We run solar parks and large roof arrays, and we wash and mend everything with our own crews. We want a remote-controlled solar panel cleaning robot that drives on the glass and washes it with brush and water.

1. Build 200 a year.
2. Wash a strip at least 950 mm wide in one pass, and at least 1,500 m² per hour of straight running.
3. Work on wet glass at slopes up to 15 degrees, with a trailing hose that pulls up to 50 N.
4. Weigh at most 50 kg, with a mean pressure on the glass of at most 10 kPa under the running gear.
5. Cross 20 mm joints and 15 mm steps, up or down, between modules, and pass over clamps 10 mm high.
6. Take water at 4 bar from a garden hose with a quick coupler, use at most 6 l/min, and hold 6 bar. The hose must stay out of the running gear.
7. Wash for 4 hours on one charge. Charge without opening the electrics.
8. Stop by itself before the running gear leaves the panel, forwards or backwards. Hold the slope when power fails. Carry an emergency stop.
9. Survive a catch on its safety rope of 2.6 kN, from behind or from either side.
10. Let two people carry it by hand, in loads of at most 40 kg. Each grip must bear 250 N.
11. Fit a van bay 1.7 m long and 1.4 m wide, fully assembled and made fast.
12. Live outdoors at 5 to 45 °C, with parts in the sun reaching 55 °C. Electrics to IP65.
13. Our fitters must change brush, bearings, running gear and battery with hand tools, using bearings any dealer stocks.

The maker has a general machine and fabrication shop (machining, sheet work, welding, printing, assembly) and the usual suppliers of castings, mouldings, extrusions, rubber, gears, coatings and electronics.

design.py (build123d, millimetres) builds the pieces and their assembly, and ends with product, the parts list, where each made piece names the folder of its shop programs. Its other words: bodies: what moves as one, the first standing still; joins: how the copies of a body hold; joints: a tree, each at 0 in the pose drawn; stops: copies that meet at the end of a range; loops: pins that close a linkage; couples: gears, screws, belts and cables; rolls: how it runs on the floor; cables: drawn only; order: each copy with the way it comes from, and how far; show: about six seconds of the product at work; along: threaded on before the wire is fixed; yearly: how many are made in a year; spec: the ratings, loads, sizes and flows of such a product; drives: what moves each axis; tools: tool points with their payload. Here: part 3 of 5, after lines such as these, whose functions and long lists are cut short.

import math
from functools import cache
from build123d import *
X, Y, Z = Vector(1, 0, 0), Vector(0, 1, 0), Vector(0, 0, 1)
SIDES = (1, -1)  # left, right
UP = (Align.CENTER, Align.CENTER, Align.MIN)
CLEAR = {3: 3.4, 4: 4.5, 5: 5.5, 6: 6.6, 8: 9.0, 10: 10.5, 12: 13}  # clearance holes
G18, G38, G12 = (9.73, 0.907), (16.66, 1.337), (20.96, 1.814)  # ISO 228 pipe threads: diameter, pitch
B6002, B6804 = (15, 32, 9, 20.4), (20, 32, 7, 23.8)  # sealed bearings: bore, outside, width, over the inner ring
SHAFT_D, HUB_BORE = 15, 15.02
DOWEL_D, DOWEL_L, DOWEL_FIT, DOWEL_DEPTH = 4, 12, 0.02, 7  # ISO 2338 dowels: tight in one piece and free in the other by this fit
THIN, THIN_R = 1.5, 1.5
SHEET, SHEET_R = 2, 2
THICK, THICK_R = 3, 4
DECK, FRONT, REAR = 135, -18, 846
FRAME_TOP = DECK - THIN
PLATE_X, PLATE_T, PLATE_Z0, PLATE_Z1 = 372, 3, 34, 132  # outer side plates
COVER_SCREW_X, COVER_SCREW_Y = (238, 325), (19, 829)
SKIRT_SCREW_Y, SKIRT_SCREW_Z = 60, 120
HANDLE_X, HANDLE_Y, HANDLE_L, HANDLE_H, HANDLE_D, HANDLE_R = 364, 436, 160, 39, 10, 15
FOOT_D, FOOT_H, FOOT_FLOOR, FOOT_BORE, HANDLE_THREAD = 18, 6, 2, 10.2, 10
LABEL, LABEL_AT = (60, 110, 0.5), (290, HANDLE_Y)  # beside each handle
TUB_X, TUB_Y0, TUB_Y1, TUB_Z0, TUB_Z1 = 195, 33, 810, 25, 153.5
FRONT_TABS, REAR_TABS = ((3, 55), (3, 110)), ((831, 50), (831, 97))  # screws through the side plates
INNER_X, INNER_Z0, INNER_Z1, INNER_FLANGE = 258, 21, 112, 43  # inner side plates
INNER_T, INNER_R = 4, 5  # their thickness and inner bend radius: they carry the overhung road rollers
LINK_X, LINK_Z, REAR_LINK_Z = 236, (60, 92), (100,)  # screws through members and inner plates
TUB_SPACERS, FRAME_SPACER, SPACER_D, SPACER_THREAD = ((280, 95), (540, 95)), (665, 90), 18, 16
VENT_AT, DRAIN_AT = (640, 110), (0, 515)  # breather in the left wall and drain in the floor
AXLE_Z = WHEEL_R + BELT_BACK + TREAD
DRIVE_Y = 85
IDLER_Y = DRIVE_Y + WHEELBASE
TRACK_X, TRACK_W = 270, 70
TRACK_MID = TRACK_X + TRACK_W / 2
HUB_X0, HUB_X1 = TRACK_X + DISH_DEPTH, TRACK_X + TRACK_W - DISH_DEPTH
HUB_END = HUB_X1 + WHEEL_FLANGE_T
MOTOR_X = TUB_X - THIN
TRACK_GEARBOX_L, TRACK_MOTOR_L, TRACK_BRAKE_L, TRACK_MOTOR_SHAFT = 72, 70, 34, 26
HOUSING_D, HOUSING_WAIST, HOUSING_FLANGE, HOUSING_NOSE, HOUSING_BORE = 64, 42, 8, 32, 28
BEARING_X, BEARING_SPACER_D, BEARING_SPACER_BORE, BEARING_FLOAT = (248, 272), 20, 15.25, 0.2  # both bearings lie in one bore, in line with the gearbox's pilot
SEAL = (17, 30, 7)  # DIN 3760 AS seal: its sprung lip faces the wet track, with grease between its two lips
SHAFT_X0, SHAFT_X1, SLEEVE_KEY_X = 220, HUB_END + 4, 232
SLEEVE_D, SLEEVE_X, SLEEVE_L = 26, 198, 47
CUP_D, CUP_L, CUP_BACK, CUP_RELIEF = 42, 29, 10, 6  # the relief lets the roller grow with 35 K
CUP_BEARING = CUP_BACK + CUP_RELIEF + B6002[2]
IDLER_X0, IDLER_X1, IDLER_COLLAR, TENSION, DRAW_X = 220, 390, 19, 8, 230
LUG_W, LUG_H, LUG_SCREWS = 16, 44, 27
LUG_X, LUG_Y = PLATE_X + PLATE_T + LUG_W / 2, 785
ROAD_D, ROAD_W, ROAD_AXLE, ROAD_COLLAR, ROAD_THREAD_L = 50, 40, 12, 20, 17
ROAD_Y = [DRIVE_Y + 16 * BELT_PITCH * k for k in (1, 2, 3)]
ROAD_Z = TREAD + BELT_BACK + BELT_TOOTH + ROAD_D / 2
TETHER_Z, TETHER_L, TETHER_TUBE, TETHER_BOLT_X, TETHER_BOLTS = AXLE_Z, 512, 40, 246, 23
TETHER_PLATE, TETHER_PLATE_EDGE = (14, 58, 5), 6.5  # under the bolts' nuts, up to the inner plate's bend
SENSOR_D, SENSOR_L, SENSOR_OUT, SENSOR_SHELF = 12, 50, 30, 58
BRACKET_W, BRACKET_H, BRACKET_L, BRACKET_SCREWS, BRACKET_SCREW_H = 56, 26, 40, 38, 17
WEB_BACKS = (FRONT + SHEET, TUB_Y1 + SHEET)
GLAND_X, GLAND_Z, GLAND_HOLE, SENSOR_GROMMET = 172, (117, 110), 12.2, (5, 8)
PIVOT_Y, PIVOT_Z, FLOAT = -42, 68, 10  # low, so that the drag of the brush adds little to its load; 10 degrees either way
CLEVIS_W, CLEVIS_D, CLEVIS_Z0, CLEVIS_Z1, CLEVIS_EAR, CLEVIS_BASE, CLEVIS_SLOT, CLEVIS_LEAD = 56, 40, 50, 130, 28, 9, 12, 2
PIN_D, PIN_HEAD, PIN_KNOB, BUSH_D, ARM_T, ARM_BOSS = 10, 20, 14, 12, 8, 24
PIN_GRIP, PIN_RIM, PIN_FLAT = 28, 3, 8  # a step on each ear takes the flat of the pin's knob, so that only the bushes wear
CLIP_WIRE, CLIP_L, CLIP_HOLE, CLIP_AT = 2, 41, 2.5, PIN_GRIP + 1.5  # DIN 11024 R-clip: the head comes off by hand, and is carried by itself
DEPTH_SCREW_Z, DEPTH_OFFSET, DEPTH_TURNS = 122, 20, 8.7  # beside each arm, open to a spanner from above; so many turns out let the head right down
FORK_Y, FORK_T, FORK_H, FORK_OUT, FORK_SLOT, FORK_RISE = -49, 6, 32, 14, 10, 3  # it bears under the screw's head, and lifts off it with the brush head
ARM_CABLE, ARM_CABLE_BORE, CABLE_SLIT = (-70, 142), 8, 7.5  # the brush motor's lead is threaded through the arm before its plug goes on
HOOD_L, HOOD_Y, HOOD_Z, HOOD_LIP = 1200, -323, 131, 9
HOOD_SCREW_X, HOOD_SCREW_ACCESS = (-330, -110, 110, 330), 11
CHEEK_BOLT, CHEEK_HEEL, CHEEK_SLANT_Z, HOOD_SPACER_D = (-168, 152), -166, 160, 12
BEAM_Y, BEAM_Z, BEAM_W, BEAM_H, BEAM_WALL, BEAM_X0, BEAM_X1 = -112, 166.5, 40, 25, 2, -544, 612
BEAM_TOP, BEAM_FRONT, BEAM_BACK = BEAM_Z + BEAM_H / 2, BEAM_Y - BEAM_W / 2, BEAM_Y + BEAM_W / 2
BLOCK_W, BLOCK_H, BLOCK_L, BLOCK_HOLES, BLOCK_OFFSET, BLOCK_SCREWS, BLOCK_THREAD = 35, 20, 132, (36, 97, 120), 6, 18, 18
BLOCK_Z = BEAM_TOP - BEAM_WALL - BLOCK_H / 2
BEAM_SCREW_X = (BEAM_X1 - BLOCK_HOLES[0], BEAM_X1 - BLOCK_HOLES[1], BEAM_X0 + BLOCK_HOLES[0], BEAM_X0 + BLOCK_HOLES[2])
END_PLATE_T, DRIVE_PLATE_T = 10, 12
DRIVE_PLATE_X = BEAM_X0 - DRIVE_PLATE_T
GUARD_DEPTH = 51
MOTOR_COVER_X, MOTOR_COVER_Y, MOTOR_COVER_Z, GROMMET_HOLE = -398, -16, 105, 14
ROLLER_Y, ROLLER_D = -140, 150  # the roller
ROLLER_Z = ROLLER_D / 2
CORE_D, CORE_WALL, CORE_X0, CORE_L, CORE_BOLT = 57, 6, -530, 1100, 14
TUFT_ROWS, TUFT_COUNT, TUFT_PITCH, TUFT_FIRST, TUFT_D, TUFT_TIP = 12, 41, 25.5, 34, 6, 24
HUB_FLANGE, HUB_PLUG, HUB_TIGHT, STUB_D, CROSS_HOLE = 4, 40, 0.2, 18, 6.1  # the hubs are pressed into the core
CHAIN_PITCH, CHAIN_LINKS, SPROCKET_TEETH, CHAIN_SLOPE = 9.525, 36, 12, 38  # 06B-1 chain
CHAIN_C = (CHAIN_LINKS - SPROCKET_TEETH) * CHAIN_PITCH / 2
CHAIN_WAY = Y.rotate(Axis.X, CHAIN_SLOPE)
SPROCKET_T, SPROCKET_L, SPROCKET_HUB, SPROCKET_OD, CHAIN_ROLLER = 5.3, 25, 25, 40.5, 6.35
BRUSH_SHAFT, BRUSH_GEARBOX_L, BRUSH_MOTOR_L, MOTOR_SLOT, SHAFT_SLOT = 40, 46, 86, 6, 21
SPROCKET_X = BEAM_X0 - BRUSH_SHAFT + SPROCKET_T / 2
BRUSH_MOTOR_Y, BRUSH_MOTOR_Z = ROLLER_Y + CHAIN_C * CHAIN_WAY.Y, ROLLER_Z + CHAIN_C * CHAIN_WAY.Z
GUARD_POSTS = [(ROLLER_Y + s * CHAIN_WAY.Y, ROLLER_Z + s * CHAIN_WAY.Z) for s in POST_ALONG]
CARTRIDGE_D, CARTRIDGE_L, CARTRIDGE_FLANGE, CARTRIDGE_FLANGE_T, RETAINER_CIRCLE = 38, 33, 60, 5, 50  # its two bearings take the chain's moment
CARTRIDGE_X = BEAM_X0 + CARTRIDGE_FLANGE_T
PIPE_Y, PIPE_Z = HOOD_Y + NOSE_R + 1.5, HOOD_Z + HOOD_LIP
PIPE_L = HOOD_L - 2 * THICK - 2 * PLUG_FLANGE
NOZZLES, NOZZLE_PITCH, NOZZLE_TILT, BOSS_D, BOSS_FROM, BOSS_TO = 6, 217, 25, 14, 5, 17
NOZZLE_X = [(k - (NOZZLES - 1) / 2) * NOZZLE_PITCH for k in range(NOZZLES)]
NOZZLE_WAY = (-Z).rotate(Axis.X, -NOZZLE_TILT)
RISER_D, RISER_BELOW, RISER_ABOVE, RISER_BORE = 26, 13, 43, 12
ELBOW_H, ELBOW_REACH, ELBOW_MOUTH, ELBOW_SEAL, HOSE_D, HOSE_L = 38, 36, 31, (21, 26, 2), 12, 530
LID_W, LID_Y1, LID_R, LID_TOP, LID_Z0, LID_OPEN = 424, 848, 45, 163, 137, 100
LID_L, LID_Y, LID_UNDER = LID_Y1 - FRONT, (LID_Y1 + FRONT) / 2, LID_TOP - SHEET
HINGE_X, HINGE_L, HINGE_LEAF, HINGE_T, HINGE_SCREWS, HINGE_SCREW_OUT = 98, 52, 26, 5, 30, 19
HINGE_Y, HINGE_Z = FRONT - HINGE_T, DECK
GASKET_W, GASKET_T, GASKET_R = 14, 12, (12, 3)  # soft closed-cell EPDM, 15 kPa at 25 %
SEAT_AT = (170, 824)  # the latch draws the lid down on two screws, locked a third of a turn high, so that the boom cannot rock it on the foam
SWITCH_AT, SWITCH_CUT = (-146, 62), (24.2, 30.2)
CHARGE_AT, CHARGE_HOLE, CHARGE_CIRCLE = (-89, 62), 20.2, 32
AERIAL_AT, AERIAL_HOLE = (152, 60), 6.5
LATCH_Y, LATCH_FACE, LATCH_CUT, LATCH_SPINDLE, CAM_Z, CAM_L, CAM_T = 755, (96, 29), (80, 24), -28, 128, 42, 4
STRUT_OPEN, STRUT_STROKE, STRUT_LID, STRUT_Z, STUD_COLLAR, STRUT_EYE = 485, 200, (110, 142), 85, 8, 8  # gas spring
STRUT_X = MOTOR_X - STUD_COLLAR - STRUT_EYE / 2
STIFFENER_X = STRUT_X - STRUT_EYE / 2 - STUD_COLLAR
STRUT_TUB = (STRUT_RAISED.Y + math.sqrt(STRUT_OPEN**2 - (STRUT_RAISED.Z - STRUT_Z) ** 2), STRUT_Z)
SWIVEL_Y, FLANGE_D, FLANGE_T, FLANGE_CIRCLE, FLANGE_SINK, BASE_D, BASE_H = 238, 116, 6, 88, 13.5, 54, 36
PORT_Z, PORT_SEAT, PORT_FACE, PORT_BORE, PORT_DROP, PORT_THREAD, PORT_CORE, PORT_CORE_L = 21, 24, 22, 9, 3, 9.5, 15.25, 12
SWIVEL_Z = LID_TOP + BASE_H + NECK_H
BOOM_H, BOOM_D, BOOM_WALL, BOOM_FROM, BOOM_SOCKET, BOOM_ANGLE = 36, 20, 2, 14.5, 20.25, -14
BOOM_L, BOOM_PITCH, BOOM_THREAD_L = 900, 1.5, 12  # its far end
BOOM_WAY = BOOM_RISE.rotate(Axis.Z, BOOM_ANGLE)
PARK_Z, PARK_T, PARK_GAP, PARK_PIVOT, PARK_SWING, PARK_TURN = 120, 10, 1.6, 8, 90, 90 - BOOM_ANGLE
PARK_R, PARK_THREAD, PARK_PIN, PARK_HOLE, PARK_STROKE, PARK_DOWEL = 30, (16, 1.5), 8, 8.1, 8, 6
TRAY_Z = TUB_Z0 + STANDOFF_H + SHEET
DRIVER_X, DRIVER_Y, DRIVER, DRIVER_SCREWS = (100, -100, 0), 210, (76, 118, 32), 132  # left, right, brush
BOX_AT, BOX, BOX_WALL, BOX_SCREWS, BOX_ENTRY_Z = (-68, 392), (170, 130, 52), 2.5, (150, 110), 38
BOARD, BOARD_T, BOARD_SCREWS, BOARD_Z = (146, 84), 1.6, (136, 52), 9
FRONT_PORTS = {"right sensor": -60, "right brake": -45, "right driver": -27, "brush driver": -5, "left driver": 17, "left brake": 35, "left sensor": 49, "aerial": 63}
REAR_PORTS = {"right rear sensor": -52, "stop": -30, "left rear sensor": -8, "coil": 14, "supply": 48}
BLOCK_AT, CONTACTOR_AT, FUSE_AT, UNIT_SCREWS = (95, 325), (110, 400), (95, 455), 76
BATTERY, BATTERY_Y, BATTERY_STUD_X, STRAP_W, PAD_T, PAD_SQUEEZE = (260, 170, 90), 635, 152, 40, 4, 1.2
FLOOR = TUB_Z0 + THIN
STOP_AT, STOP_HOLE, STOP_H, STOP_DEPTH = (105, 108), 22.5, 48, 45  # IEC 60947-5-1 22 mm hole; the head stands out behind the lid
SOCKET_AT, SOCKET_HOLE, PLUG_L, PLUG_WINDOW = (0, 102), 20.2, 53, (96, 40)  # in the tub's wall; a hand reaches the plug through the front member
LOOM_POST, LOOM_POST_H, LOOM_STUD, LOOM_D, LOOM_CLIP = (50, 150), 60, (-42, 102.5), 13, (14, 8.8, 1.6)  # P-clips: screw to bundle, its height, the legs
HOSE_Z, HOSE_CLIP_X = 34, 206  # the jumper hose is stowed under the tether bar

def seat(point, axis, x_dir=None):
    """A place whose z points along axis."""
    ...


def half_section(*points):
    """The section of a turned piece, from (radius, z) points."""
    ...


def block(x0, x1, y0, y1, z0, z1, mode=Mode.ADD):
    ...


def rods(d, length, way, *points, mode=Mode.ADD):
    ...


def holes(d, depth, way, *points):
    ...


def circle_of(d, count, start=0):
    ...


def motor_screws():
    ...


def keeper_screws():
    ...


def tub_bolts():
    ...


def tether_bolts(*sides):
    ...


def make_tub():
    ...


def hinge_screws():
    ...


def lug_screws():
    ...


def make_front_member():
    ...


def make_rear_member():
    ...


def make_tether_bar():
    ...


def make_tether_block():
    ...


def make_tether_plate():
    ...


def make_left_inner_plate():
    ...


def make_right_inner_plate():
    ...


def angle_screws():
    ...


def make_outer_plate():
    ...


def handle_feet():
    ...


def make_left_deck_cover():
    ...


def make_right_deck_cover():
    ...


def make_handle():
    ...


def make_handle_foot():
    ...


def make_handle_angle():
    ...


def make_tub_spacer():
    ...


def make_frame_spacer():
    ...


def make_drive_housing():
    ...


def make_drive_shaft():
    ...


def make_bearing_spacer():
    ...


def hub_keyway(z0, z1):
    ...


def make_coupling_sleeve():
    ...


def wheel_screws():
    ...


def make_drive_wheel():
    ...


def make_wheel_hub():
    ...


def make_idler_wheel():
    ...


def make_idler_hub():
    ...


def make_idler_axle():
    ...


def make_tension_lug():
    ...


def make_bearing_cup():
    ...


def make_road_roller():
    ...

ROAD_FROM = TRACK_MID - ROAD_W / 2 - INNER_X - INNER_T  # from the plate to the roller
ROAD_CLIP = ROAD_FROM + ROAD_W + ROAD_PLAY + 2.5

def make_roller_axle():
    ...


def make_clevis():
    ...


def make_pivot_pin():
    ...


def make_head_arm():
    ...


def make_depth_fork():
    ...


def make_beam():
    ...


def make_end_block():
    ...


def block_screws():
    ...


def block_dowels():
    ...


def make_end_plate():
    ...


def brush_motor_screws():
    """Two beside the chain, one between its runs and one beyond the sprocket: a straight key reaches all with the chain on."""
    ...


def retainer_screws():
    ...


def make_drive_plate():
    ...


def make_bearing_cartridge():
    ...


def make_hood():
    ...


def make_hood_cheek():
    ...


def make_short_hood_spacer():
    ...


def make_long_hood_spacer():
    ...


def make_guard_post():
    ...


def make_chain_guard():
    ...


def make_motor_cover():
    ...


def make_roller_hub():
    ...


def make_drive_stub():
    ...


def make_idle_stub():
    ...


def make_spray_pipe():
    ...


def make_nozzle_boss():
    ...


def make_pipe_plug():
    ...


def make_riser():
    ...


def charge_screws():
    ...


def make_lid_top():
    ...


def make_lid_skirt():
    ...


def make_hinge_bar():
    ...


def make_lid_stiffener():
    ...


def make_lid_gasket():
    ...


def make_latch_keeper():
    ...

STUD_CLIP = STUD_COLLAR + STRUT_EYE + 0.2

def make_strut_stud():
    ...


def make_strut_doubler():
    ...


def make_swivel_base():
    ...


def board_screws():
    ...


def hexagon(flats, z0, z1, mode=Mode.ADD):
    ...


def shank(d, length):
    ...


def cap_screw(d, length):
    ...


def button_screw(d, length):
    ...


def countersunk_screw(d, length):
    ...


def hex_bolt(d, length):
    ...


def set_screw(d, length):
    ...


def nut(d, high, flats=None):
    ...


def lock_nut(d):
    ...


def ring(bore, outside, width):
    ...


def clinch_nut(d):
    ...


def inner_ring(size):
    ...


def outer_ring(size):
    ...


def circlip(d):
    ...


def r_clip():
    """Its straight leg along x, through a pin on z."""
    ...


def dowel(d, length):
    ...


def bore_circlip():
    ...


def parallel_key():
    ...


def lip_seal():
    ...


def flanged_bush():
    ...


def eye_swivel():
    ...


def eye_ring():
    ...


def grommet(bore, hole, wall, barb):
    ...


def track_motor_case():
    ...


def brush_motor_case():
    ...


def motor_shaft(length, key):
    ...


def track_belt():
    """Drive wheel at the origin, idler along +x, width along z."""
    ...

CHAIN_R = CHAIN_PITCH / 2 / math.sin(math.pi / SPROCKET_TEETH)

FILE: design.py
def sprocket():
    """Teeth centred on z = 0, hub along +z, keyway and a gap toward +x."""
    seat_r, half, side = 0.505 * CHAIN_ROLLER + 0.05, SPROCKET_T / 2, 0.13 * CHAIN_PITCH
    root, tip, span = SPROCKET_OD / 2 - CHAIN_PITCH / 2, SPROCKET_OD / 2, math.radians(70 - 45 / SPROCKET_TEETH)
    end = (CHAIN_R - seat_r * math.cos(span), seat_r * math.sin(span))
    with BuildPart() as wheel:
        revolve(half_section(
            (SHAFT_D / 2, -half), (root, -half), (tip, side - half), (tip, half - side), (root, half), (SPROCKET_HUB / 2, half), (SPROCKET_HUB / 2, SPROCKET_L - half), (SHAFT_D / 2, SPROCKET_L - half)), Axis.Z)
        with BuildSketch(mode=Mode.PRIVATE) as gap:
            with BuildLine():
                ThreePointArc(end, (CHAIN_R - seat_r, 0), (end[0], -end[1]))
                Polyline((end[0], -end[1]), (tip + 0.5, -4.9), (tip + 0.5, 4.9), end)
            make_face()
        with BuildSketch(Plane.XY.offset(-half)):
            with PolarLocations(0, SPROCKET_TEETH):
                add(gap.sketch)
        extrude(amount=SPROCKET_T, mode=Mode.SUBTRACT)
        hub_keyway(-half, SPROCKET_L)
        holes(5, SPROCKET_HUB, Y, (0, 0, SPROCKET_L / 2 - half))
    return wheel.part


def chain_links():
    """The place of each link: the pins step clockwise from the top of the first sprocket."""
    run, wrap, pins = CHAIN_C / CHAIN_PITCH, SPROCKET_TEETH / 2, []
    for s in range(CHAIN_LINKS):
        side, s = (1, s) if s < run + wrap else (-1, s - run - wrap)
        p = Vector(s * CHAIN_PITCH, CHAIN_R) if s < run else X * CHAIN_C + (Y * CHAIN_R).rotate(Axis.Z, (run - s) * 360 / SPROCKET_TEETH)
        pins.append(p if side > 0 else X * CHAIN_C - p)
    return [Location((p + q) / 2, (0, 0, math.degrees(math.atan2(q.Y - p.Y, q.X - p.X)))) for p, q in zip(pins, pins[1:] + pins[:1])]


def chain_link(outer):
    plate, pin, face = 8.26, 3.28, (4.32 if outer else 2.86)
    ends = [(k * CHAIN_PITCH / 2, 0, 0) for k in SIDES]
    with BuildPart() as link:
        for k in SIDES:
            with BuildSketch(Plane.XY.offset(k * face)):
                SlotCenterToCenter(CHAIN_PITCH, plate)
            extrude(amount=k * (1.05 if outer else 1.4))
        with Locations(*ends):
            if outer:
                Cylinder(pin / 2, 13.5)
            else:
                Cylinder(CHAIN_ROLLER / 2, 2 * face)
                Cylinder(pin / 2 + 0.04, 13.5, mode=Mode.SUBTRACT)
    return link.part.solid()


def chain():
    links = chain_link(False), chain_link(True)
    return Part(Compound([links[k % 2].moved(place) for k, place in enumerate(chain_links())]).wrapped)


def roller_brush():
    """A tube along z with staggered rows of tufts."""
    root, tip = CORE_D / 2, math.sqrt(ROLLER_D**2 - TUFT_TIP**2) / 2
    with BuildPart() as core:
        add(ring(CORE_D - 2 * CORE_WALL, CORE_D, CORE_L))
        holes(CROSS_HOLE, CORE_D, Y, *[(0, -root, z) for z in (CORE_BOLT, CORE_L - CORE_BOLT)])
    with BuildPart() as tuft:
        revolve(half_section((0, root), (TUFT_D / 2, root), (TUFT_TIP / 2, tip), (0, tip)), Axis.Z)
    places = [seat(Z * (TUFT_FIRST + TUFT_PITCH * (k + row % 2 / 2)), way, Z) for row, way in enumerate(circle_of(2, TUFT_ROWS)) for k in range(TUFT_COUNT)]
    return Part(Compound([core.part.solid(), *[tuft.part.solid().moved(place) for place in places]]).wrapped)


def gas_spring_tube():
    """Along z from its eye."""
    end = STRUT_OPEN - STRUT_STROKE - 25
    with BuildPart() as tube:
        revolve(half_section((0, 16), (9, 16, 2), (9, end, 1), (4.05, end), (4.05, end - 14), (7.5, end - 14), (7.5, 30), (0, 30)), Axis.Z)
        strut_eye()
    return tube.part


def strut_eye():
    with BuildSketch(Plane.YZ) as eye:
        with Locations((0, 6)):
            SlotCenterToCenter(12, 15, 90)
        Circle(4.1, mode=Mode.SUBTRACT)
    extrude(eye.sketch, STRUT_EYE / 2, both=True)


def gas_spring_rod():
    piston = STRUT_STROKE + 25 + 14
    with BuildPart() as rod:
        revolve(half_section((0, 16), (4, 16), (4, piston), (7.45, piston), (7.45, piston + 10), (0, piston + 10)), Axis.Z)
        strut_eye()
    return rod.part


# ---------------------------------------------------------------- bought: fittings of lid and hood
def hinge_leaf(way):
    """Axis along x, the leaf toward way x z; the upper leaf has the middle knuckle."""
    knuckle = HINGE_L / 4
    with BuildPart() as leaf:
        block(-HINGE_L / 2, HINGE_L / 2, 0, HINGE_T, way * (HINGE_T + 0.3), way * HINGE_LEAF)
        fillet(leaf.edges().filter_by(Axis.Y).group_by(Axis.Z)[-1 if way > 0 else 0], 2)
        for x0, x1 in [(0.2 - knuckle, knuckle - 0.2)] if way > 0 else [(-2 * knuckle, -knuckle), (knuckle, 2 * knuckle)]:
            rods(2 * HINGE_T - 0.4, x1 - x0, X, (x0, 0, 0))
            block(x0, x1, 0, HINGE_T - 0.5, 0, way * (HINGE_T + 1))
        rods(4.1 if way > 0 else 4, HINGE_L, X, (-HINGE_L / 2, 0, 0), mode=Mode.SUBTRACT if way > 0 else Mode.ADD)
        with Locations(*[seat((k * HINGE_SCREWS / 2, 0, way * HINGE_SCREW_OUT), -Y) for k in SIDES]):
            CounterSinkHole(CLEAR[5] / 2, 5.6, HINGE_T, 90)
    return leaf.part


def latch_case():
    with BuildPart() as case:
        with BuildSketch():
            SlotOverall(*LATCH_FACE)
        extrude(amount=4)
        chamfer(case.faces().sort_by(Axis.Z)[-1].edges(), 1)
        with BuildSketch():
            SlotOverall(LATCH_CUT[0] - 0.4, LATCH_CUT[1] - 0.4)
        extrude(amount=-18)
        holes(10.1, 22, Z, (LATCH_SPINDLE, 0, -18))
        holes(4, 8, Z, (0, 0, -18), (24, 0, -18))
    return case.part


def latch_clamp():
    """The stirrup that draws the case down on the lid."""
    with BuildPart() as stirrup:
        block(-8, 32, -15, 15, -20, -SHEET - THICK)
        block(-8, 32, -13, 13, -18, -SHEET, Mode.SUBTRACT)
        holes(CLEAR[4], 2, Z, (0, 0, -20), (24, 0, -20))
    return stirrup.part


def latch_handle():
    with BuildPart() as handle:
        with BuildSketch(Plane.XY.offset(4.1)):
            with Locations((-LATCH_SPINDLE, 0)):
                SlotOverall(*LATCH_FACE)
        extrude(amount=4)
        chamfer(handle.faces().sort_by(Axis.Z)[-1].edges(), 1)
        rods(10, 4.1 + LID_TOP - CAM_Z, -Z, (0, 0, 4.1))
        block(-3.5, 3.5, -3.5, 3.5, CAM_Z - LID_TOP - CAM_T + 0.1, CAM_Z - LID_TOP)  # square for the cam
        holes(4, 10, Z, (0, 0, CAM_Z - LID_TOP - CAM_T))
    return handle.part


def latch_cam():
    with BuildPart() as cam:
        with BuildSketch(Plane.XY.offset(CAM_Z - LID_TOP - CAM_T)):
            with Locations((0, CAM_L / 2 - 5)):
                SlotOverall(CAM_L + 10, 20, 90)
            Rectangle(7, 7, mode=Mode.SUBTRACT)
        extrude(amount=CAM_T)
    return cam.part


def main_switch():
    with BuildPart() as switch:
        with BuildSketch():
            RectangleRounded(35, 41, 2)
        extrude(amount=4)
        block(-12, 12, -15, 15, -22, 0)
        for k in SIDES:
            block(k * 6 - 3.2, k * 6 + 3.2, -0.4, 0.4, -30, -22)
            with BuildSketch(Plane.YZ) as barb:  # springs out under the lid
                Polygon((k * 14.5, -SHEET), (k * 15.6, -SHEET), (k * 14.5, -9), align=None)
            extrude(barb.sketch, 5, both=True)
    return switch.part


def switch_rocker():
    with BuildPart() as rocker:
        with BuildSketch(Plane.YZ):
            Polygon((-13, 4), (13, 4), (13, 9), (0, 6), (-13, 5.5), align=None)
        extrude(amount=11, both=True)
    return rocker.part


def switch_flap():
    with BuildPart() as flap:
        block(14, 20, -20.5, 20.5, 4, 39)
        block(14, 18.5, -19, 19, 5.5, 37.5, Mode.SUBTRACT)
    return flap.part


def charging_socket():
    with BuildPart() as socket:
        revolve(half_section((0, -20), (10, -20), (10, 0), (21, 0), (21, 3, 0.8), (11, 3), (11, 8, 1), (0, 8)), Axis.Z)
        block(-9, 9, -2, 2, 8, 10)  # grip of its screw cap
        holes(CLEAR[3], 3, Z, *circle_of(CHARGE_CIRCLE, 4, 45))
    return socket.part


def aerial_socket():
    with BuildPart() as socket:
        hexagon(10, 0, 3)
        revolve(half_section((0, -10), (3.175, -10), (3.175, 0), (3.5, 0), (3.5, 14), (5, 14), (5, 25, 1.5), (0, 25)), Axis.Z)
        hexagon(10, 7, 12)
    return socket.part


def aerial():
    with BuildPart() as stub_aerial:
        revolve(half_section((0, 5), (4.5, 5), (3, 62, 1.5), (0, 62)), Axis.Z)
    return stub_aerial.part


def nozzle():
    with BuildPart() as tip:
        revolve(half_section((2.5, -7), (G18[0] / 2, -7, 0.6), (G18[0] / 2, 0), (6, 0), (6, 16, 1), (0.5, 16), (0.5, 12), (2.5, 10)), Axis.Z)
        hexagon(12, 0, 6)
        holes(5, 7, Z, (0, 0, 0))
        with BuildSketch(Plane.YZ):  # the slot that flattens the jet into a fan
            Polygon((0, 13), (1.2, 16.1), (-1.2, 16.1), align=None)
        extrude(amount=7, both=True, mode=Mode.SUBTRACT)
    return tip.part


def inlet_elbow():
    """Thread along -z, tube along +y."""
    r, rim, seal = G12[0] / 2, ELBOW_SEAL[1] / 2, ELBOW_SEAL[2]
    with BuildPart() as elbow:
        revolve(half_section((0, -9), (r, -9, 1), (r, seal), (rim - 1.2, seal), (rim - 1.2, 6), (11, 6), (11, ELBOW_H), (0, ELBOW_H)), Axis.Z)
        hexagon(24, 5, 17)
        with Locations((0, 0, ELBOW_H)):
            Sphere(11, rotation=(0, 0, -90))
        rods(22, ELBOW_MOUTH, Y, (0, 0, ELBOW_H))
        block(-1.2, 1.2, 3, ELBOW_MOUTH - 6, ELBOW_H, ELBOW_H + 12.2)  # rib
        rods(15, ELBOW_REACH, Y, (0, 0, ELBOW_H))
        rods(21, 2, -Y, (0, ELBOW_REACH, ELBOW_H))  # release collar
        rods(10, 8, X, (-4, 19, ELBOW_H - 14))  # fixing eye
        holes(4, 8, X, (-4, 19, ELBOW_H - 15))
        holes(9, ELBOW_H + 13, Z, (0, 0, -9))
        holes(8, ELBOW_REACH, Y, (0, 0, ELBOW_H - 1))
        holes(HOSE_D + 0.2, 23, -Y, (0, ELBOW_REACH, ELBOW_H))
    return elbow.part

def port_fitting():
    with BuildPart() as fitting:
        revolve(half_section((0, -8), (G38[0] / 2, -8, 0.8), (G38[0] / 2, 0), (10, 0), (10, 22, 0.6), (0, 22)), Axis.Z)
        hexagon(21, 4, 16)
        holes(9, 30, Z, (0, 0, -8))
        holes(HOSE_D + 0.2, 20, Z, (0, 0, 2))
        with Locations((0, 0, 22)):
            add(port_collar(), mode=Mode.SUBTRACT)
    return fitting.part


@cache
def port_collar():
    bore = HOSE_D / 2 + 0.1
    with BuildPart() as collar:
        revolve(half_section((bore, -6), (8, -6), (8, -4), (7.5, -4), (7.5, 0), (10, 0), (10, 4, 0.5), (bore, 4)), Axis.Z)
    return collar.part


def plunger_body():
    """Thread along -z."""
    with BuildPart() as body:
        revolve(half_section(*shank(PARK_THREAD[0], PARK_T), (0, 0)), Axis.Z)
        hexagon(19, 0, 8)
        holes(PARK_PIN + 0.1, PARK_T + 8, -Z, (0, 0, 8))
    return body.part


def plunger_pin():
    """Sprung home."""
    with BuildPart() as pin:
        revolve(half_section(*shank(PARK_PIN, PARK_T + PARK_STROKE)[:2], (PARK_PIN / 2, 8), (9, 8), (9, 18), (15.5, 23), (15.5, 31, 2), (0, 31)), Axis.Z)
    return pin.part


def hose_coupler():
    with BuildPart() as coupler:
        revolve(half_section((0, 6), (8, 6), (8, 14), (6.5, 15), (6.5, 18), (8, 19), (8, 30, 1), (0, 30)), Axis.Z)
        hexagon(24, -BOOM_THREAD_L + 2, 6)
        holes(BOOM_D, BOOM_THREAD_L, -Z, (0, 0, 0))
        holes(9, 30, Z, (0, 0, 0))
    return coupler.part


def lift_label():
    with BuildPart() as label:
        Box(*LABEL, align=UP)
    return label.part


def hose_clip():
    """Base on z = 0, the hose along x."""
    with BuildPart() as clip:
        block(-6, 6, -8.5, 8.5, 0, 18)
        holes(HOSE_D, 12, X, (-6, 0, 13))
        holes(4, 6, Z, (0, 0, 0))
    return clip.part


# ---------------------------------------------------------------- bought: electrics
def edge_sensor():
    with BuildPart() as sensor:
        revolve(half_section((0, -20), (SENSOR_D / 2, -20, 0.8), (SENSOR_D / 2, SENSOR_L - 24), (4, SENSOR_L - 24), (4, SENSOR_L - 20), (0, SENSOR_L - 20)), Axis.Z)
    return sensor.part


def cable_gland(d, flats, bore):
    with BuildPart() as gland:
        revolve(half_section((0, -12), (d / 2, -12, 0.7), (d / 2, 0), (d / 2 + 1, 0), (d / 2 + 1, d + 9, 2.5), (0, d + 9)), Axis.Z)
        hexagon(flats, 0, 5)
        hexagon(flats, 6, d + 2)
        holes(bore, d + 21, Z, (0, 0, -12))
    return gland.part


def breather():
    """Thread M12 along -z; its membrane or check valve and its side holes are left out"""
    with BuildPart() as plug:
        revolve(half_section(*shank(12, 8), (0, 0)), Axis.Z)
        hexagon(17, 0, 5)
        holes(6, 11, Z, (0, 0, -8))
    return plug.part


def drain_nut():
    with BuildPart() as slotted:
        add(nut(12, 5, 17))
        block(-10, 10, -1.5, 1.5, 0, 2, Mode.SUBTRACT)  # the water runs through at floor level
    return slotted.part


def loom_clip():
    """Its screw at the origin, the bundle along y toward +x."""
    out, high, legs = LOOM_CLIP
    with BuildPart() as clip:
        block(-6, out, -6, 6, 0, legs)
        rods(2 * high, 12, Y, (out, -6, high + 0.1))
        holes(LOOM_D, 12, Y, (out, -6, high))
        holes(5.3, legs, Z, (0, 0, 0))
    return clip.part


def loom_post():
    with BuildPart() as spacer:
        hexagon(8, 0, LOOM_POST_H)
        holes(5, 12, Z, (0, 0, 0), (0, 0, LOOM_POST_H - 12))
    return spacer.part


def stop_button():
    """Bezel and guide on z = 0, the threaded barrel along -z."""
    with BuildPart() as button:
        revolve(half_section((0, -22), (9, -22), (9, -16), (11, -16, 0.6), (11, 0), (14.75, 0), (14.75, 20, 1), (0, 20)), Axis.Z)
    return button.part


def stop_head():
    with BuildPart() as head:
        revolve(half_section((0, 20), (9, 20), (9, 29), (19, 29, 1), (19, STOP_H), (0, STOP_H)), Axis.Z)
        fillet(head.edges().group_by(Axis.Z)[-1], 6)
    return head.part


def stop_contacts():
    """It clips on the barrel's end."""
    with BuildPart() as contacts:
        block(-18, 18, -15, 15, -STOP_DEPTH, -16)
        holes(18, 6, -Z, (0, 0, -16))
    return contacts.part


def head_socket():
    with BuildPart() as socket:
        revolve(half_section((0, -16), (10, -16), (10, 0), (13, 0), (13, 3), (10, 3), (10, 13), (8, 13), (8, 3), (0, 3)), Axis.Z)
        block(6.5, 8.1, -1, 1, 3, 13)  # key
    return socket.part


def head_plug():
    with BuildPart() as plug:
        revolve(half_section((0, 3), (7.9, 3), (7.9, 13), (10, 13), (10, 5), (12.5, 5), (12.5, 36, 1), (10, 36), (10, PLUG_L, 3), (0, PLUG_L)), Axis.Z)
        block(6.3, 8.1, -1.1, 1.1, 3, 13, Mode.SUBTRACT)
    return plug.part


def motor_driver():
    w, length, high = DRIVER
    with BuildPart() as driver:
        block(-w / 2, w / 2, -DRIVER_SCREWS / 2 - 6, DRIVER_SCREWS / 2 + 6, 0, 3)
        block(-w / 2, w / 2, -length / 2, length / 2, 3, high)
        for x in range(-30, 31, 10):  # cooling ribs
            block(x - 1, x + 1, -30, 30, high, high + 6)
        for x, y, wide in ((0, -48, 56), (-18, 48, 18), (18, 48, 28)):  # keyed plugs: motor and Hall sensors, supply, signals
            block(x - wide / 2, x + wide / 2, y - 6, y + 6, high, high + 8)
        holes(CLEAR[4], 3, Z, *[(0, k * DRIVER_SCREWS / 2, 0) for k in SIDES])
    return driver.part


def tray_unit(w, length, high, terminals):
    """A case on a two-screw foot, with its terminals on top."""
    with BuildPart() as unit:
        block(-UNIT_SCREWS / 2 - 6, UNIT_SCREWS / 2 + 6, -8, 8, 0, 3)
        with BuildSketch():
            RectangleRounded(w, length, 4)
        extrude(amount=high)
        rods(9, 5, Z, *[(*p, high) for p in terminals])
        holes(CLEAR[4], 3, Z, *[(k * UNIT_SCREWS / 2, 0, 0) for k in SIDES])
    return unit.part


TERMINAL_BLOCK_H, CONTACTOR_H, FUSE_H = 24, 44, 20
BLOCK_TERMINALS = [(x, y) for y in (-12, 12) for x in (-21, 0, 21)]
CONTACTOR_TERMINALS, FUSE_TERMINALS = [(14, -10), (14, 10), (-14, 0)], [(-18, 10), (18, 10), (18, -10), (-18, -10)]


def control_box():
    w, length, high = BOX
    floor = BOX_WALL
    with BuildPart() as box:
        with BuildSketch():
            RectangleRounded(w, length, 6)
        extrude(amount=high)
        with BuildSketch(Plane.XY.offset(floor)):
            RectangleRounded(w - 2 * floor, length - 2 * floor, 4)
        extrude(amount=high, mode=Mode.SUBTRACT)
        rods(8, BOARD_Z - floor, Z, *[(*p, floor) for p in board_screws()])
        holes(3, 7, -Z, *[(*p, BOARD_Z) for p in board_screws()])
        rods(10, high - floor, Z, *[(*p, floor) for p in box_lid_screws()])
        holes(3, 10, -Z, *[(*p, high) for p in box_lid_screws()])
        holes(CLEAR[4], floor, Z, *[(i * BOX_SCREWS[0] / 2, k * BOX_SCREWS[1] / 2, 0) for i in SIDES for k in SIDES])
        for way, ports in ((-Y, FRONT_PORTS), (Y, REAR_PORTS)):  # sealed membrane entries
            entries = [way * (length / 2 - floor) + Vector(x, 0, BOX_ENTRY_Z) for x in ports.values()]
            rods(10, floor + 4, way, *entries)
            holes(5.5, floor + 4, way, *entries)
    return box.part


def box_lid_screws():
    return [(i * (BOX[0] / 2 - 6), k * (BOX[1] / 2 - 22)) for i in SIDES for k in SIDES]


def control_box_lid():
    with BuildPart() as lid:
        with BuildSketch():
            RectangleRounded(*BOX[:2], 6)
        extrude(amount=3)
        holes(CLEAR[3], 3, Z, *box_lid_screws())
    return lid.part


def battery():
    w, length, high = BATTERY
    with BuildPart() as pack:
        Box(w, length, high, align=UP)
        fillet(pack.edges(), 5)
        block(70, 110, -length / 2 - 10, -length / 2, 58, 74)  # XT90 plug
        block(-100, -80, -length / 2 - 10, -length / 2, 60, 72)  # XT30 charging plug
    return pack.part


# ---------------------------------------------------------------- places
def both(x, *points, way=1, x_dir=None):
    """Places along x at (y, z) points, first on the left and then on the right; way 1 points outward."""
    return [seat((s * x, *p), X * s * way, x_dir) for s in SIDES for p in points]


def standing(z, points, way=1):
    return [seat((*p, z), Z * way) for p in points]


def facing(y, points, way=1):
    return [seat((x, y, z), Y * way) for x, z in points]


def mirrored(points):
    return [(s * a, b) for s in SIDES for a, b in points]


HERE = Location()
DRIVE, IDLER, ROLLER, PIVOT = (DRIVE_Y, AXLE_Z), (IDLER_Y, AXLE_Z), (ROLLER_Y, ROLLER_Z), (PIVOT_Y, PIVOT_Z)
PLATE_FACE, INNER_FACE, REAR_BACK = PLATE_X + PLATE_T, INNER_X + INNER_T, WEB_BACKS[1]
ROADS = [(y, ROAD_Z) for y in ROAD_Y]
COVER_SCREWS = [(s * x, y) for y in COVER_SCREW_Y for s in SIDES for x in COVER_SCREW_X]
BRACKETS = [seat((s * TRACK_MID, y, SENSOR_SHELF), Z, X * way) for y, way in ((FRONT, -1), (REAR_BACK, 1)) for s in SIDES]
SENSORS = [p * Pos(0, SENSOR_OUT, 0) for p in BRACKETS]
BRACKET_HOLES = [p * seat((k * BRACKET_SCREWS / 2, 0, BRACKET_SCREW_H), Y) for p in BRACKETS for k in SIDES]
DEPTH_SCREWS = mirrored([(LINK_X - DEPTH_OFFSET, DEPTH_SCREW_Z)])
LINKS, REAR_LINKS = [mirrored([(LINK_X, z) for z in heights]) for heights in (LINK_Z, REAR_LINK_Z)]
FEET = mirrored([(HANDLE_X, y) for y in handle_feet()])
REAR_BOLTS = [*tub_bolts(), *keeper_screws()]
EYE = seat((0, REAR_BACK + TETHER_TUBE, TETHER_Z), Y)
SEATS = mirrored([SEAT_AT])
LUG_HOLES = [(LUG_Y, z) for z in lug_screws()]
ANGLE_HOLES = [(y, SKIRT_SCREW_Z) for y in angle_screws()]
HINGES = [Pos(s * HINGE_X, HINGE_Y, HINGE_Z) for s in SIDES]
ON_LID = lambda p: Pos(*p, LID_TOP)
LATCH, LATCH_AXIS = ON_LID((0, LATCH_Y)), ON_LID((LATCH_SPINDLE, LATCH_Y))
SWIVEL = lambda z: Pos(0, SWIVEL_Y, z) * Rot(0, 0, BOOM_ANGLE)
BOOM = lambda out: seat(Vector(0, SWIVEL_Y, SWIVEL_Z + BOOM_H) + BOOM_WAY * out, BOOM_WAY, Z)
PORT = lambda out: seat((0, SWIVEL_Y - PORT_SEAT - out, LID_TOP + PORT_Z), -Y)
STRUT_ENDS = Vector(STRUT_X, *STRUT_LID), Vector(STRUT_X, *STRUT_TUB)
STRUT_WAY = (STRUT_ENDS[1] - STRUT_ENDS[0]).normalized()
STOP = facing(REAR_BACK, [STOP_AT])[0]
SOCKET = facing(TUB_Y0, [SOCKET_AT], -1)[0]
VENT, DRAIN = seat((TUB_X, *VENT_AT), X), seat((*DRAIN_AT, TUB_Z0), -Z)
PARK = seat((0, LID_Y1, PARK_Z), Y, -X)
PLUNGER = PARK * Pos(PARK_R, 0, 2 * PARK_T + PARK_GAP)
PIVOT_PINS = [seat((s * (LINK_X - PIN_GRIP / 2), *PIVOT), X * s, Z * s) for s in SIDES]
LOOM_CLIPS = Pos(*LOOM_POST, TRAY_Z + LOOM_POST_H), seat((*LOOM_STUD, LID_UNDER - THICK), -Z, -X)
WHEEL_HUBS, IDLER_HUBS = both(HUB_X0, DRIVE, x_dir=Z), both(HUB_X0, IDLER)
WHEEL_SCREWS = [hub * seat(p, -Z) for hub in WHEEL_HUBS + IDLER_HUBS for p in wheel_screws()]
DRIVE_BEARINGS = [place for x in BEARING_X for place in both(x, DRIVE)]
IDLER_BEARINGS = both(HUB_X0, IDLER) + both(HUB_END, IDLER, way=-1)
BRUSH_BEARINGS = [seat((CARTRIDGE_X, *ROLLER), -X), seat((BEAM_X1 - CUP_BEARING, *ROLLER), X), seat((CARTRIDGE_X - CARTRIDGE_L, *ROLLER), X)]
BRUSH_MOTOR = (BRUSH_MOTOR_Y, BRUSH_MOTOR_Z)
KEY_WAY = CHAIN_WAY.rotate(Axis.X, -90)  # a gap of each sprocket takes a pin of the chain
CORE = seat((CORE_X0, *ROLLER), X, KEY_WAY)
CORE_ENDS = [seat((CORE_X0, *ROLLER), X, KEY_WAY), seat((CORE_X0 + CORE_L, *ROLLER), -X, KEY_WAY)]
CROSS_WAY = X.cross(KEY_WAY)
CROSS_BOLTS = [Vector(x, *ROLLER) for x in (CORE_X0 + CORE_BOLT, CORE_X0 + CORE_L - CORE_BOLT)]
SPROCKETS = [seat((SPROCKET_X, *ROLLER), -X, KEY_WAY), seat((SPROCKET_X, *BRUSH_MOTOR), X, KEY_WAY)]
CHAIN = seat((SPROCKET_X, *ROLLER), X, CHAIN_WAY)
NOZZLE_SEATS = [seat((x, PIPE_Y, PIPE_Z), NOZZLE_WAY) for x in NOZZLE_X]
CHEEK_X = HOOD_L / 2
ELBOW = Pos(0, PIPE_Y, PIPE_Z + RISER_ABOVE)
BOX_FLOOR = Pos(*BOX_AT, TRAY_Z)
BATTERY_FLOOR = Pos(0, BATTERY_Y, FLOOR + THIN)
BATTERY_STUDS = mirrored([(BATTERY_STUD_X, BATTERY_Y)])
GLANDS = [*facing(TUB_Y0 + THIN, mirrored([(GLAND_X, GLAND_Z[0])])), *facing(TUB_Y1 - THIN, mirrored([(GLAND_X, GLAND_Z[1])]), -1)]
CLIPS = mirrored([(HOSE_CLIP_X, HOSE_Z)])

if __name__ == "__main__":
    copies_of = lambda piece, places: [place * piece for place in places]
    assembly = Compound(children=[
        HERE * make_tub(),  # Tub-1
        HERE * make_front_member(),  # Front member-1
        HERE * make_rear_member(),  # Rear member-1
        HERE * make_left_inner_plate(),  # Left inner plate-1
        HERE * make_right_inner_plate(),  # Right inner plate-1
        *copies_of(make_outer_plate(), [Pos(PLATE_X, 0, 0), Pos(-PLATE_FACE, 0, 0)]),  # Outer plate
        HERE * make_left_deck_cover(),  # Left deck cover-1
        HERE * make_right_deck_cover(),  # Right deck cover-1
        *copies_of(make_handle(), standing(DECK + FOOT_FLOOR, mirrored([(HANDLE_X, HANDLE_Y)]))),  # Handle
        *copies_of(make_handle_foot(), standing(DECK, FEET)),  # Handle foot
        *copies_of(make_handle_angle(), [seat((s * PLATE_X, HANDLE_Y, FRAME_TOP), Z, X * s) for s in SIDES]),  # Handle angle
        *copies_of(lift_label(), standing(DECK, mirrored([LABEL_AT]))),  # Lift label
        *copies_of(cap_screw(5, 14), standing(FRAME_TOP - THICK, FEET, -1)),  # Handle screw
        *copies_of(clinch_nut(5), both(PLATE_X - THICK, *ANGLE_HOLES, way=-1)),  # Angle nut
        *copies_of(button_screw(5, 10), both(PLATE_FACE + THIN, *ANGLE_HOLES)),  # Angle screw
        *copies_of(clinch_nut(5), both(PLATE_X, (SKIRT_SCREW_Y, SKIRT_SCREW_Z), way=-1)),  # Skirt nut
        *copies_of(button_screw(5, 8), both(PLATE_FACE + THIN, (SKIRT_SCREW_Y, SKIRT_SCREW_Z))),  # Skirt screw
        *copies_of(clinch_nut(6), standing(FRAME_TOP - SHEET, COVER_SCREWS, -1)),  # Cover nut
        *copies_of(button_screw(6, 10), standing(DECK, COVER_SCREWS)),  # Cover screw
        *copies_of(clinch_nut(6), both(PLATE_X - SHEET, *FRONT_TABS, way=-1)),  # Front tab nut
        *copies_of(clinch_nut(6), both(PLATE_X - SHEET, *REAR_TABS, way=-1)),  # Rear tab nut
        *copies_of(button_screw(6, 12), both(PLATE_FACE, *FRONT_TABS, *REAR_TABS)),  # Tab screw
        *copies_of(make_tub_spacer(), both(TUB_X, *TUB_SPACERS)),  # Tub spacer
        *copies_of(button_screw(6, 14), both(MOTOR_X, *TUB_SPACERS, way=-1)),  # Tub screw
        *copies_of(make_frame_spacer(), both(INNER_FACE, FRAME_SPACER)),  # Frame spacer
        *copies_of(button_screw(6, 14), both(INNER_FACE, *TUB_SPACERS)),  # Inner plate screw
        *copies_of(button_screw(6, 14), both(INNER_X, FRAME_SPACER, way=-1)),  # Spacer screw
        *copies_of(button_screw(6, 16), both(PLATE_FACE, FRAME_SPACER)),  # Outer plate screw
        *copies_of(cap_screw(6, 16), facing(REAR_BACK, REAR_LINKS + REAR_BOLTS)),  # Rear bolt
        *copies_of(cap_screw(6, 25), facing(REAR_BACK + THICK, tether_bolts(*SIDES))),  # Tether bolt
        *copies_of(lock_nut(6), facing(TUB_Y1 - INNER_T, REAR_LINKS, -1) + facing(TUB_Y1 - INNER_T - TETHER_PLATE[2], tether_bolts(*SIDES), -1) + facing(TUB_Y1 - THIN, tub_bolts(), -1) + facing(TUB_Y1 - THIN - THICK, keeper_screws(), -1)),  # Rear nut
        Pos(0, REAR_BACK, 0) * make_tether_bar(),  # Tether bar-1
        Pos(0, REAR_BACK + TETHER_TUBE - THICK, TETHER_Z) * make_tether_block(),  # Tether block-1
        *copies_of(make_tether_plate(), [seat((s * TETHER_BOLT_X, TUB_Y1 - INNER_T, TETHER_Z), -Y, X * s) for s in SIDES]),  # Tether plate
        EYE * eye_swivel(),  # Tether swivel-1
        EYE * eye_ring(),  # Tether eye-1
        VENT * breather(),  # Breather-1
        DRAIN * breather(),  # Drain-1
        standing(FLOOR, [DRAIN_AT])[0] * drain_nut(),  # Drain nut-1
        # track drives
        *copies_of(track_motor_case(), both(MOTOR_X, DRIVE, x_dir=Z)),  # Track motor
        *copies_of(motor_shaft(TRACK_MOTOR_SHAFT, 15), both(MOTOR_X, DRIVE, x_dir=Z)),  # Track motor shaft
        *copies_of(make_drive_housing(), both(TUB_X, DRIVE, x_dir=Z)),  # Drive housing
        *copies_of(cap_screw(5, 80), both(INNER_FACE, *[(DRIVE_Y + p.X, AXLE_Z + p.Y) for p in motor_screws()])),  # Track motor screw
        *copies_of(make_coupling_sleeve(), both(SLEEVE_X, DRIVE, x_dir=Z)),  # Coupling sleeve
        *copies_of(make_drive_shaft(), both(SHAFT_X0, DRIVE, x_dir=Z)),  # Drive shaft
        *copies_of(parallel_key(), both(SLEEVE_KEY_X, DRIVE, x_dir=Z)),  # Sleeve key
        *copies_of(parallel_key(), both(TRACK_MID, DRIVE, x_dir=Z)),  # Wheel key
        *copies_of(inner_ring(B6002), DRIVE_BEARINGS),  # Drive bearing inner
        *copies_of(outer_ring(B6002), DRIVE_BEARINGS),  # Drive bearing outer
        *copies_of(make_bearing_spacer(), both(BEARING_X[0] + B6002[2], DRIVE)),  # Bearing spacer
        *copies_of(bore_circlip(), both(BEARING_X[0], DRIVE, way=-1) + [BRUSH_BEARINGS[1] * Rot(180, 0, 0)]),  # Housing circlip
        *copies_of(circlip(SHAFT_D), both(BEARING_X[0], DRIVE, way=-1) + both(HUB_END, DRIVE)),  # Drive circlip
        *copies_of(lip_seal(), both(INNER_X + HOUSING_NOSE - SEAL[2], DRIVE)),  # Lip seal
        *copies_of(make_drive_wheel(), both(TRACK_X, DRIVE, x_dir=Z)),  # Drive wheel
        *copies_of(make_wheel_hub(), WHEEL_HUBS),  # Wheel hub
        *copies_of(ring(5.3, 10, 1), WHEEL_SCREWS),  # Wheel washer
        *copies_of(cap_screw(5, 35), [p * Pos(0, 0, 1) for p in WHEEL_SCREWS]),  # Wheel screw
        *copies_of(make_idler_axle(), both(IDLER_X0, IDLER)),  # Idler axle
        *copies_of(make_idler_hub(), IDLER_HUBS),  # Idler hub
        *copies_of(inner_ring(B6002), IDLER_BEARINGS),  # Idler bearing inner
        *copies_of(outer_ring(B6002), IDLER_BEARINGS),  # Idler bearing outer
        *copies_of(circlip(SHAFT_D), both(HUB_END, IDLER) + both(INNER_X - 0.2, IDLER, way=-1)),  # Idler circlip
        *copies_of(make_idler_wheel(), both(TRACK_X, IDLER)),  # Idler wheel
        *copies_of(make_tension_lug(), standing(AXLE_Z, mirrored([(LUG_X, LUG_Y)]))),  # Tension lug
        *copies_of(button_screw(6, 16), both(PLATE_X, *LUG_HOLES, way=-1)),  # Lug screw
        *copies_of(hex_bolt(6, 70), facing(LUG_Y + LUG_W / 2, mirrored([(LUG_X, AXLE_Z)]))),  # Outer draw screw
        *copies_of(hex_bolt(6, 100), facing(REAR_BACK + THICK, mirrored([(DRAW_X, AXLE_Z)]))),  # Inner draw screw
        *copies_of(nut(6, 5.2), [p * Rot(0, 0, 30) for p in facing(LUG_Y - LUG_W / 2, mirrored([(LUG_X, AXLE_Z)]), -1) + facing(TUB_Y1 - INNER_T, mirrored([(DRAW_X, AXLE_Z)]), -1)]),  # Draw nut
        *copies_of(make_roller_axle(), both(INNER_FACE, *ROADS)),  # Roller axle
        *copies_of(lock_nut(10), both(INNER_X, *ROADS, way=-1)),  # Roller nut
        *copies_of(make_road_roller(), both(INNER_FACE + ROAD_FROM, *ROADS)),  # Road roller
        *copies_of(ring(13, 24, 2.5), both(INNER_FACE + ROAD_CLIP - 2.5, *ROADS)),  # Roller washer
        *copies_of(circlip(ROAD_AXLE), both(INNER_FACE + ROAD_CLIP, *ROADS)),  # Roller circlip
        *copies_of(track_belt(), [seat((s * TRACK_MID, *DRIVE), X) for s in SIDES]),  # Track
        # head float
        *copies_of(make_clevis(), [Pos(s * LINK_X, FRONT, 0) for s in SIDES]),  # Clevis
        *copies_of(cap_screw(6, 14), facing(WEB_BACKS[0] + INNER_T, LINKS)),  # Clevis screw
        *copies_of(hex_bolt(8, 45), facing(FORK_Y, DEPTH_SCREWS, -1)),  # Depth screw
        *copies_of(nut(8, 4), facing(FRONT - CLEVIS_BASE, DEPTH_SCREWS, -1)),  # Depth nut
        *copies_of(make_pivot_pin(), PIVOT_PINS),  # Pivot pin
        *copies_of(r_clip(), [seat((p * Pos(0, 0, CLIP_AT)).position, -X, -Z) for p in PIVOT_PINS]),  # Pivot clip
        *copies_of(flanged_bush(), [seat((s * LINK_X + k * ARM_T / 2, *PIVOT), X * k) for k in SIDES for s in SIDES]),  # Pivot bush
        *copies_of(make_head_arm(), [Pos(s * LINK_X, 0, 0) for s in SIDES]),  # Head arm
        *copies_of(make_depth_fork(), [seat((x, FORK_Y + FORK_T / 2, z), Y * -s, X * s) for s, (x, z) in zip(SIDES, DEPTH_SCREWS)]),  # Depth fork
        # brush head
        Pos(0, BEAM_Y, BEAM_Z) * make_beam(),  # Beam-1
        *copies_of(make_end_block(), [Pos(BEAM_X1, BEAM_Y, BLOCK_Z) * Rot(0, 180, 0), Pos(BEAM_X0, BEAM_Y, BLOCK_Z)]),  # End block
        *copies_of(ring(8.4, 16, 1.6), standing(BEAM_TOP, [(x, BEAM_Y + BLOCK_OFFSET) for x in BEAM_SCREW_X[:2]])),  # Beam washer
        *copies_of(button_screw(8, 20), [Pos(x, BEAM_Y + BLOCK_OFFSET, BEAM_TOP + (1.6 if x > 0 else THIN)) for x in BEAM_SCREW_X]),  # Beam screw
        *copies_of(dowel(DOWEL_D, DOWEL_L), [seat((x - DOWEL_L / 2, *p), X) for x in (BEAM_X1, BEAM_X0) for p in block_dowels()]),  # End dowel
        Pos(BEAM_X1, 0, 0) * make_end_plate(),  # End plate-1
        seat((BEAM_X1, *ROLLER), -X) * make_bearing_cup(),  # Bearing cup-1
        Pos(BEAM_X0, 0, 0) * make_drive_plate(),  # Drive plate-1
        *copies_of(button_screw(6, 25), [seat((x, *p), X * k) for x, k in ((BEAM_X1 + END_PLATE_T, 1), (DRIVE_PLATE_X, -1)) for p in block_screws()]),  # End screw
        seat((BEAM_X1 - CUP_BACK + 35, *ROLLER), X) * set_screw(8, 35),  # Roller cup stud-1
        seat((BEAM_X1 + END_PLATE_T, *ROLLER), X) * lock_nut(8),  # Roller cup nut-1
        HERE * make_hood(),  # Hood-1
        *copies_of(make_hood_cheek(), [Pos(s * (CHEEK_X - THICK / 2), 0, 0) for s in SIDES]),  # Hood cheek
        *copies_of(clinch_nut(5), facing(BEAM_FRONT - THIN, [(x, BEAM_Z) for x in HOOD_SCREW_X], -1)),  # Hood nut
        *copies_of(button_screw(5, 8), facing(BEAM_FRONT + BEAM_WALL, [(x, BEAM_Z) for x in HOOD_SCREW_X])),  # Hood screw
        seat((CHEEK_X, *CHEEK_BOLT), X) * make_short_hood_spacer(),  # Short hood spacer-1
        seat((DRIVE_PLATE_X, *CHEEK_BOLT), -X) * make_long_hood_spacer(),  # Long hood spacer-1
        seat((CHEEK_X - THICK, *CHEEK_BOLT), -X) * cap_screw(6, 40),  # Cheek bolt-1
        seat((BEAM_X1 + END_PLATE_T, *CHEEK_BOLT), X) * lock_nut(6),  # Cheek nut-1
        seat((-CHEEK_X, *CHEEK_BOLT), -X) * button_screw(6, 55),  # Cheek screw-1
        Pos(0, PIPE_Y, PIPE_Z) * make_spray_pipe(),  # Spray pipe-1
        Pos(0, PIPE_Y, PIPE_Z) * make_riser(),  # Riser-1
        *copies_of(make_nozzle_boss(), NOZZLE_SEATS),  # Nozzle boss
        *copies_of(make_pipe_plug(), both(PIPE_L / 2, (PIPE_Y, PIPE_Z))),  # Pipe plug
        *copies_of(button_screw(6, 12), both(CHEEK_X, (PIPE_Y, PIPE_Z))),  # Pipe screw
        *copies_of(nozzle(), [p * Pos(0, 0, BOSS_TO) for p in NOZZLE_SEATS]),  # Nozzle
        ELBOW * ring(*ELBOW_SEAL),  # Elbow washer-1
        ELBOW * inlet_elbow(),  # Inlet elbow-1
        ELBOW * seat((0, ELBOW_MOUTH, ELBOW_H), Y) * ring(15, 22, 2),  # Elbow guide ring-1
        CORE * roller_brush(),  # Roller brush-1
        *copies_of(make_roller_hub(), CORE_ENDS),  # Roller hub
        CORE_ENDS[0] * Rot(180, 0, 0) * make_drive_stub(),  # Drive stub-1
        CORE_ENDS[1] * Rot(180, 0, 0) * make_idle_stub(),  # Idle stub-1
        *copies_of(cap_screw(6, 70), [seat(p + CROSS_WAY * (CORE_D / 2), CROSS_WAY) for p in CROSS_BOLTS]),  # Cross bolt
        *copies_of(lock_nut(6), [seat(p - CROSS_WAY * (CORE_D / 2), -CROSS_WAY) for p in CROSS_BOLTS]),  # Cross nut
        *copies_of(inner_ring(B6002), BRUSH_BEARINGS),  # Brush bearing inner
        *copies_of(outer_ring(B6002), BRUSH_BEARINGS),  # Brush bearing outer
        seat((CARTRIDGE_X, *ROLLER), -X, Z) * make_bearing_cartridge(),  # Bearing cartridge-1
        *copies_of(button_screw(4, 16), [seat((CARTRIDGE_X, *p), X) for p in retainer_screws()]),  # Retainer screw
        seat((CARTRIDGE_X - CARTRIDGE_L - BEARING_FLOAT, *ROLLER), -X) * circlip(SHAFT_D),  # Brush circlip-1
        SPROCKETS[0] * Pos(0, 0, (SPROCKET_L - SPROCKET_T) / 2) * parallel_key(),  # Sprocket key-1
        *copies_of(sprocket(), SPROCKETS),  # Sprocket
        *copies_of(set_screw(5, 5), [p * seat((0, SHAFT_D / 2 + 5, (SPROCKET_L - SPROCKET_T) / 2), Y) for p in SPROCKETS]),  # Sprocket screw
        CHAIN * chain(),  # Chain-1
        seat((BEAM_X0, *BRUSH_MOTOR), -X) * brush_motor_case(),  # Brush motor-1
        seat((BEAM_X0, *BRUSH_MOTOR), -X, KEY_WAY) * motor_shaft(BRUSH_SHAFT, BRUSH_SHAFT - SPROCKET_L / 2),  # Brush motor shaft-1

        *copies_of(ring(5.3, 10, 1), [seat((DRIVE_PLATE_X, *p), -X) for p in brush_motor_screws()]),  # Brush motor washer
        *copies_of(cap_screw(5, 20), [seat((DRIVE_PLATE_X - 1, *p), -X) for p in brush_motor_screws()]),  # Brush motor screw
        HERE * make_motor_cover(),  # Motor cover-1
        seat((MOTOR_COVER_X, *ARM_CABLE), -X) * grommet(10, GROMMET_HOLE, THIN, 2),  # Grommet-1
        seat((ARM_T / 2 - LINK_X, *ARM_CABLE), -X) * grommet(ARM_CABLE_BORE, BUSH_D, ARM_T, 0.7),  # Arm grommet-1
        HERE * make_chain_guard(),  # Chain guard-1
        *copies_of(make_guard_post(), [seat((DRIVE_PLATE_X, *p), -X) for p in GUARD_POSTS]),  # Guard post
        *copies_of(cap_screw(4, 20), [seat((BEAM_X0, *p), X) for p in GUARD_POSTS]),  # Post screw
        *copies_of(button_screw(4, 10), [seat((DRIVE_PLATE_X - GUARD_DEPTH, *p), -X) for p in GUARD_POSTS]),  # Guard screw
        # lid
        HERE * make_lid_top(),  # Lid top-1
        HERE * make_lid_skirt(),  # Lid skirt-1
        HERE * make_lid_stiffener(),  # Lid stiffener-1
        Pos(0, (TUB_Y0 + TUB_Y1) / 2, LID_UNDER - GASKET_T) * make_lid_gasket(),  # Lid gasket-1
        *copies_of(clinch_nut(6), standing(FRAME_TOP - SHEET, SEATS, -1)),  # Seat clinch nut
        *copies_of(nut(6, 5.2), standing(FRAME_TOP, SEATS)),  # Seat nut
        *copies_of(hex_bolt(6, 35), standing(LID_UNDER - 4, SEATS)),  # Seat screw
        *copies_of(hinge_leaf(1), HINGES),  # Hinge upper leaf
        *copies_of(hinge_leaf(-1), HINGES),  # Hinge lower leaf
        *copies_of(countersunk_screw(5, 14), facing(HINGE_Y, [(x, HINGE_Z + k * HINGE_SCREW_OUT) for k in SIDES for x in hinge_screws()], -1)),  # Hinge screw
        Pos(0, FRONT + THIN, LID_UNDER) * make_hinge_bar(),  # Hinge bar-1
        *copies_of(clinch_nut(5), facing(WEB_BACKS[0], [(x, HINGE_Z - HINGE_SCREW_OUT) for x in hinge_screws()])),  # Hinge clinch nut
        LATCH * latch_case(),  # Latch case-1
        LATCH * latch_clamp(),  # Latch stirrup-1
        LATCH_AXIS * latch_handle(),  # Latch handle-1
        LATCH_AXIS * latch_cam(),  # Latch cam-1
        *copies_of(button_screw(4, 8), standing(LID_TOP - 20, [(0, LATCH_Y), (24, LATCH_Y)], -1) + standing(CAM_Z - CAM_T, [(LATCH_SPINDLE, LATCH_Y)], -1)),  # Latch screw
        Pos(LATCH_SPINDLE, 0, 0) * make_latch_keeper(),  # Latch keeper-1
        *copies_of(make_strut_stud(), [seat((STIFFENER_X, *STRUT_LID), X), seat((MOTOR_X, *STRUT_TUB), -X)]),  # Strut stud
        *copies_of(nut(8, 6.8), [seat((STIFFENER_X - THICK, *STRUT_LID), -X), seat((TUB_X + SHEET, *STRUT_TUB), X)]),  # Strut nut
        seat((TUB_X, *STRUT_TUB), X) * make_strut_doubler(),  # Strut doubler-1
        *copies_of(circlip(8), [seat((STIFFENER_X + STUD_CLIP, *STRUT_LID), X), seat((MOTOR_X - STUD_CLIP, *STRUT_TUB), -X)]),  # Strut circlip
        seat(STRUT_ENDS[0], STRUT_WAY) * gas_spring_tube(),  # Gas spring tube-1
        seat(STRUT_ENDS[1], -STRUT_WAY) * gas_spring_rod(),  # Gas spring rod-1
        ON_LID(SWITCH_AT) * main_switch(),  # Main switch-1
        ON_LID(SWITCH_AT) * switch_rocker(),  # Main switch rocker-1
        ON_LID(SWITCH_AT) * switch_flap(),  # Main switch flap-1
        ON_LID(CHARGE_AT) * charging_socket(),  # Charging socket-1
        *copies_of(button_screw(3, 10), standing(LID_TOP + 3, charge_screws())),  # Socket screw
        *copies_of(nut(3, 2.4, 5.5), standing(LID_UNDER, charge_screws(), -1)),  # Socket screw nut
        ON_LID(AERIAL_AT) * aerial_socket(),  # Aerial socket-1
        standing(LID_UNDER, [AERIAL_AT], -1)[0] * nut(6.35, 2, 8),  # Aerial nut-1
        seat((*AERIAL_AT, LID_TOP + 19), Y) * aerial(),  # Aerial-1
        # swivel and boom
        ON_LID((0, SWIVEL_Y)) * make_swivel_base(),  # Swivel base-1
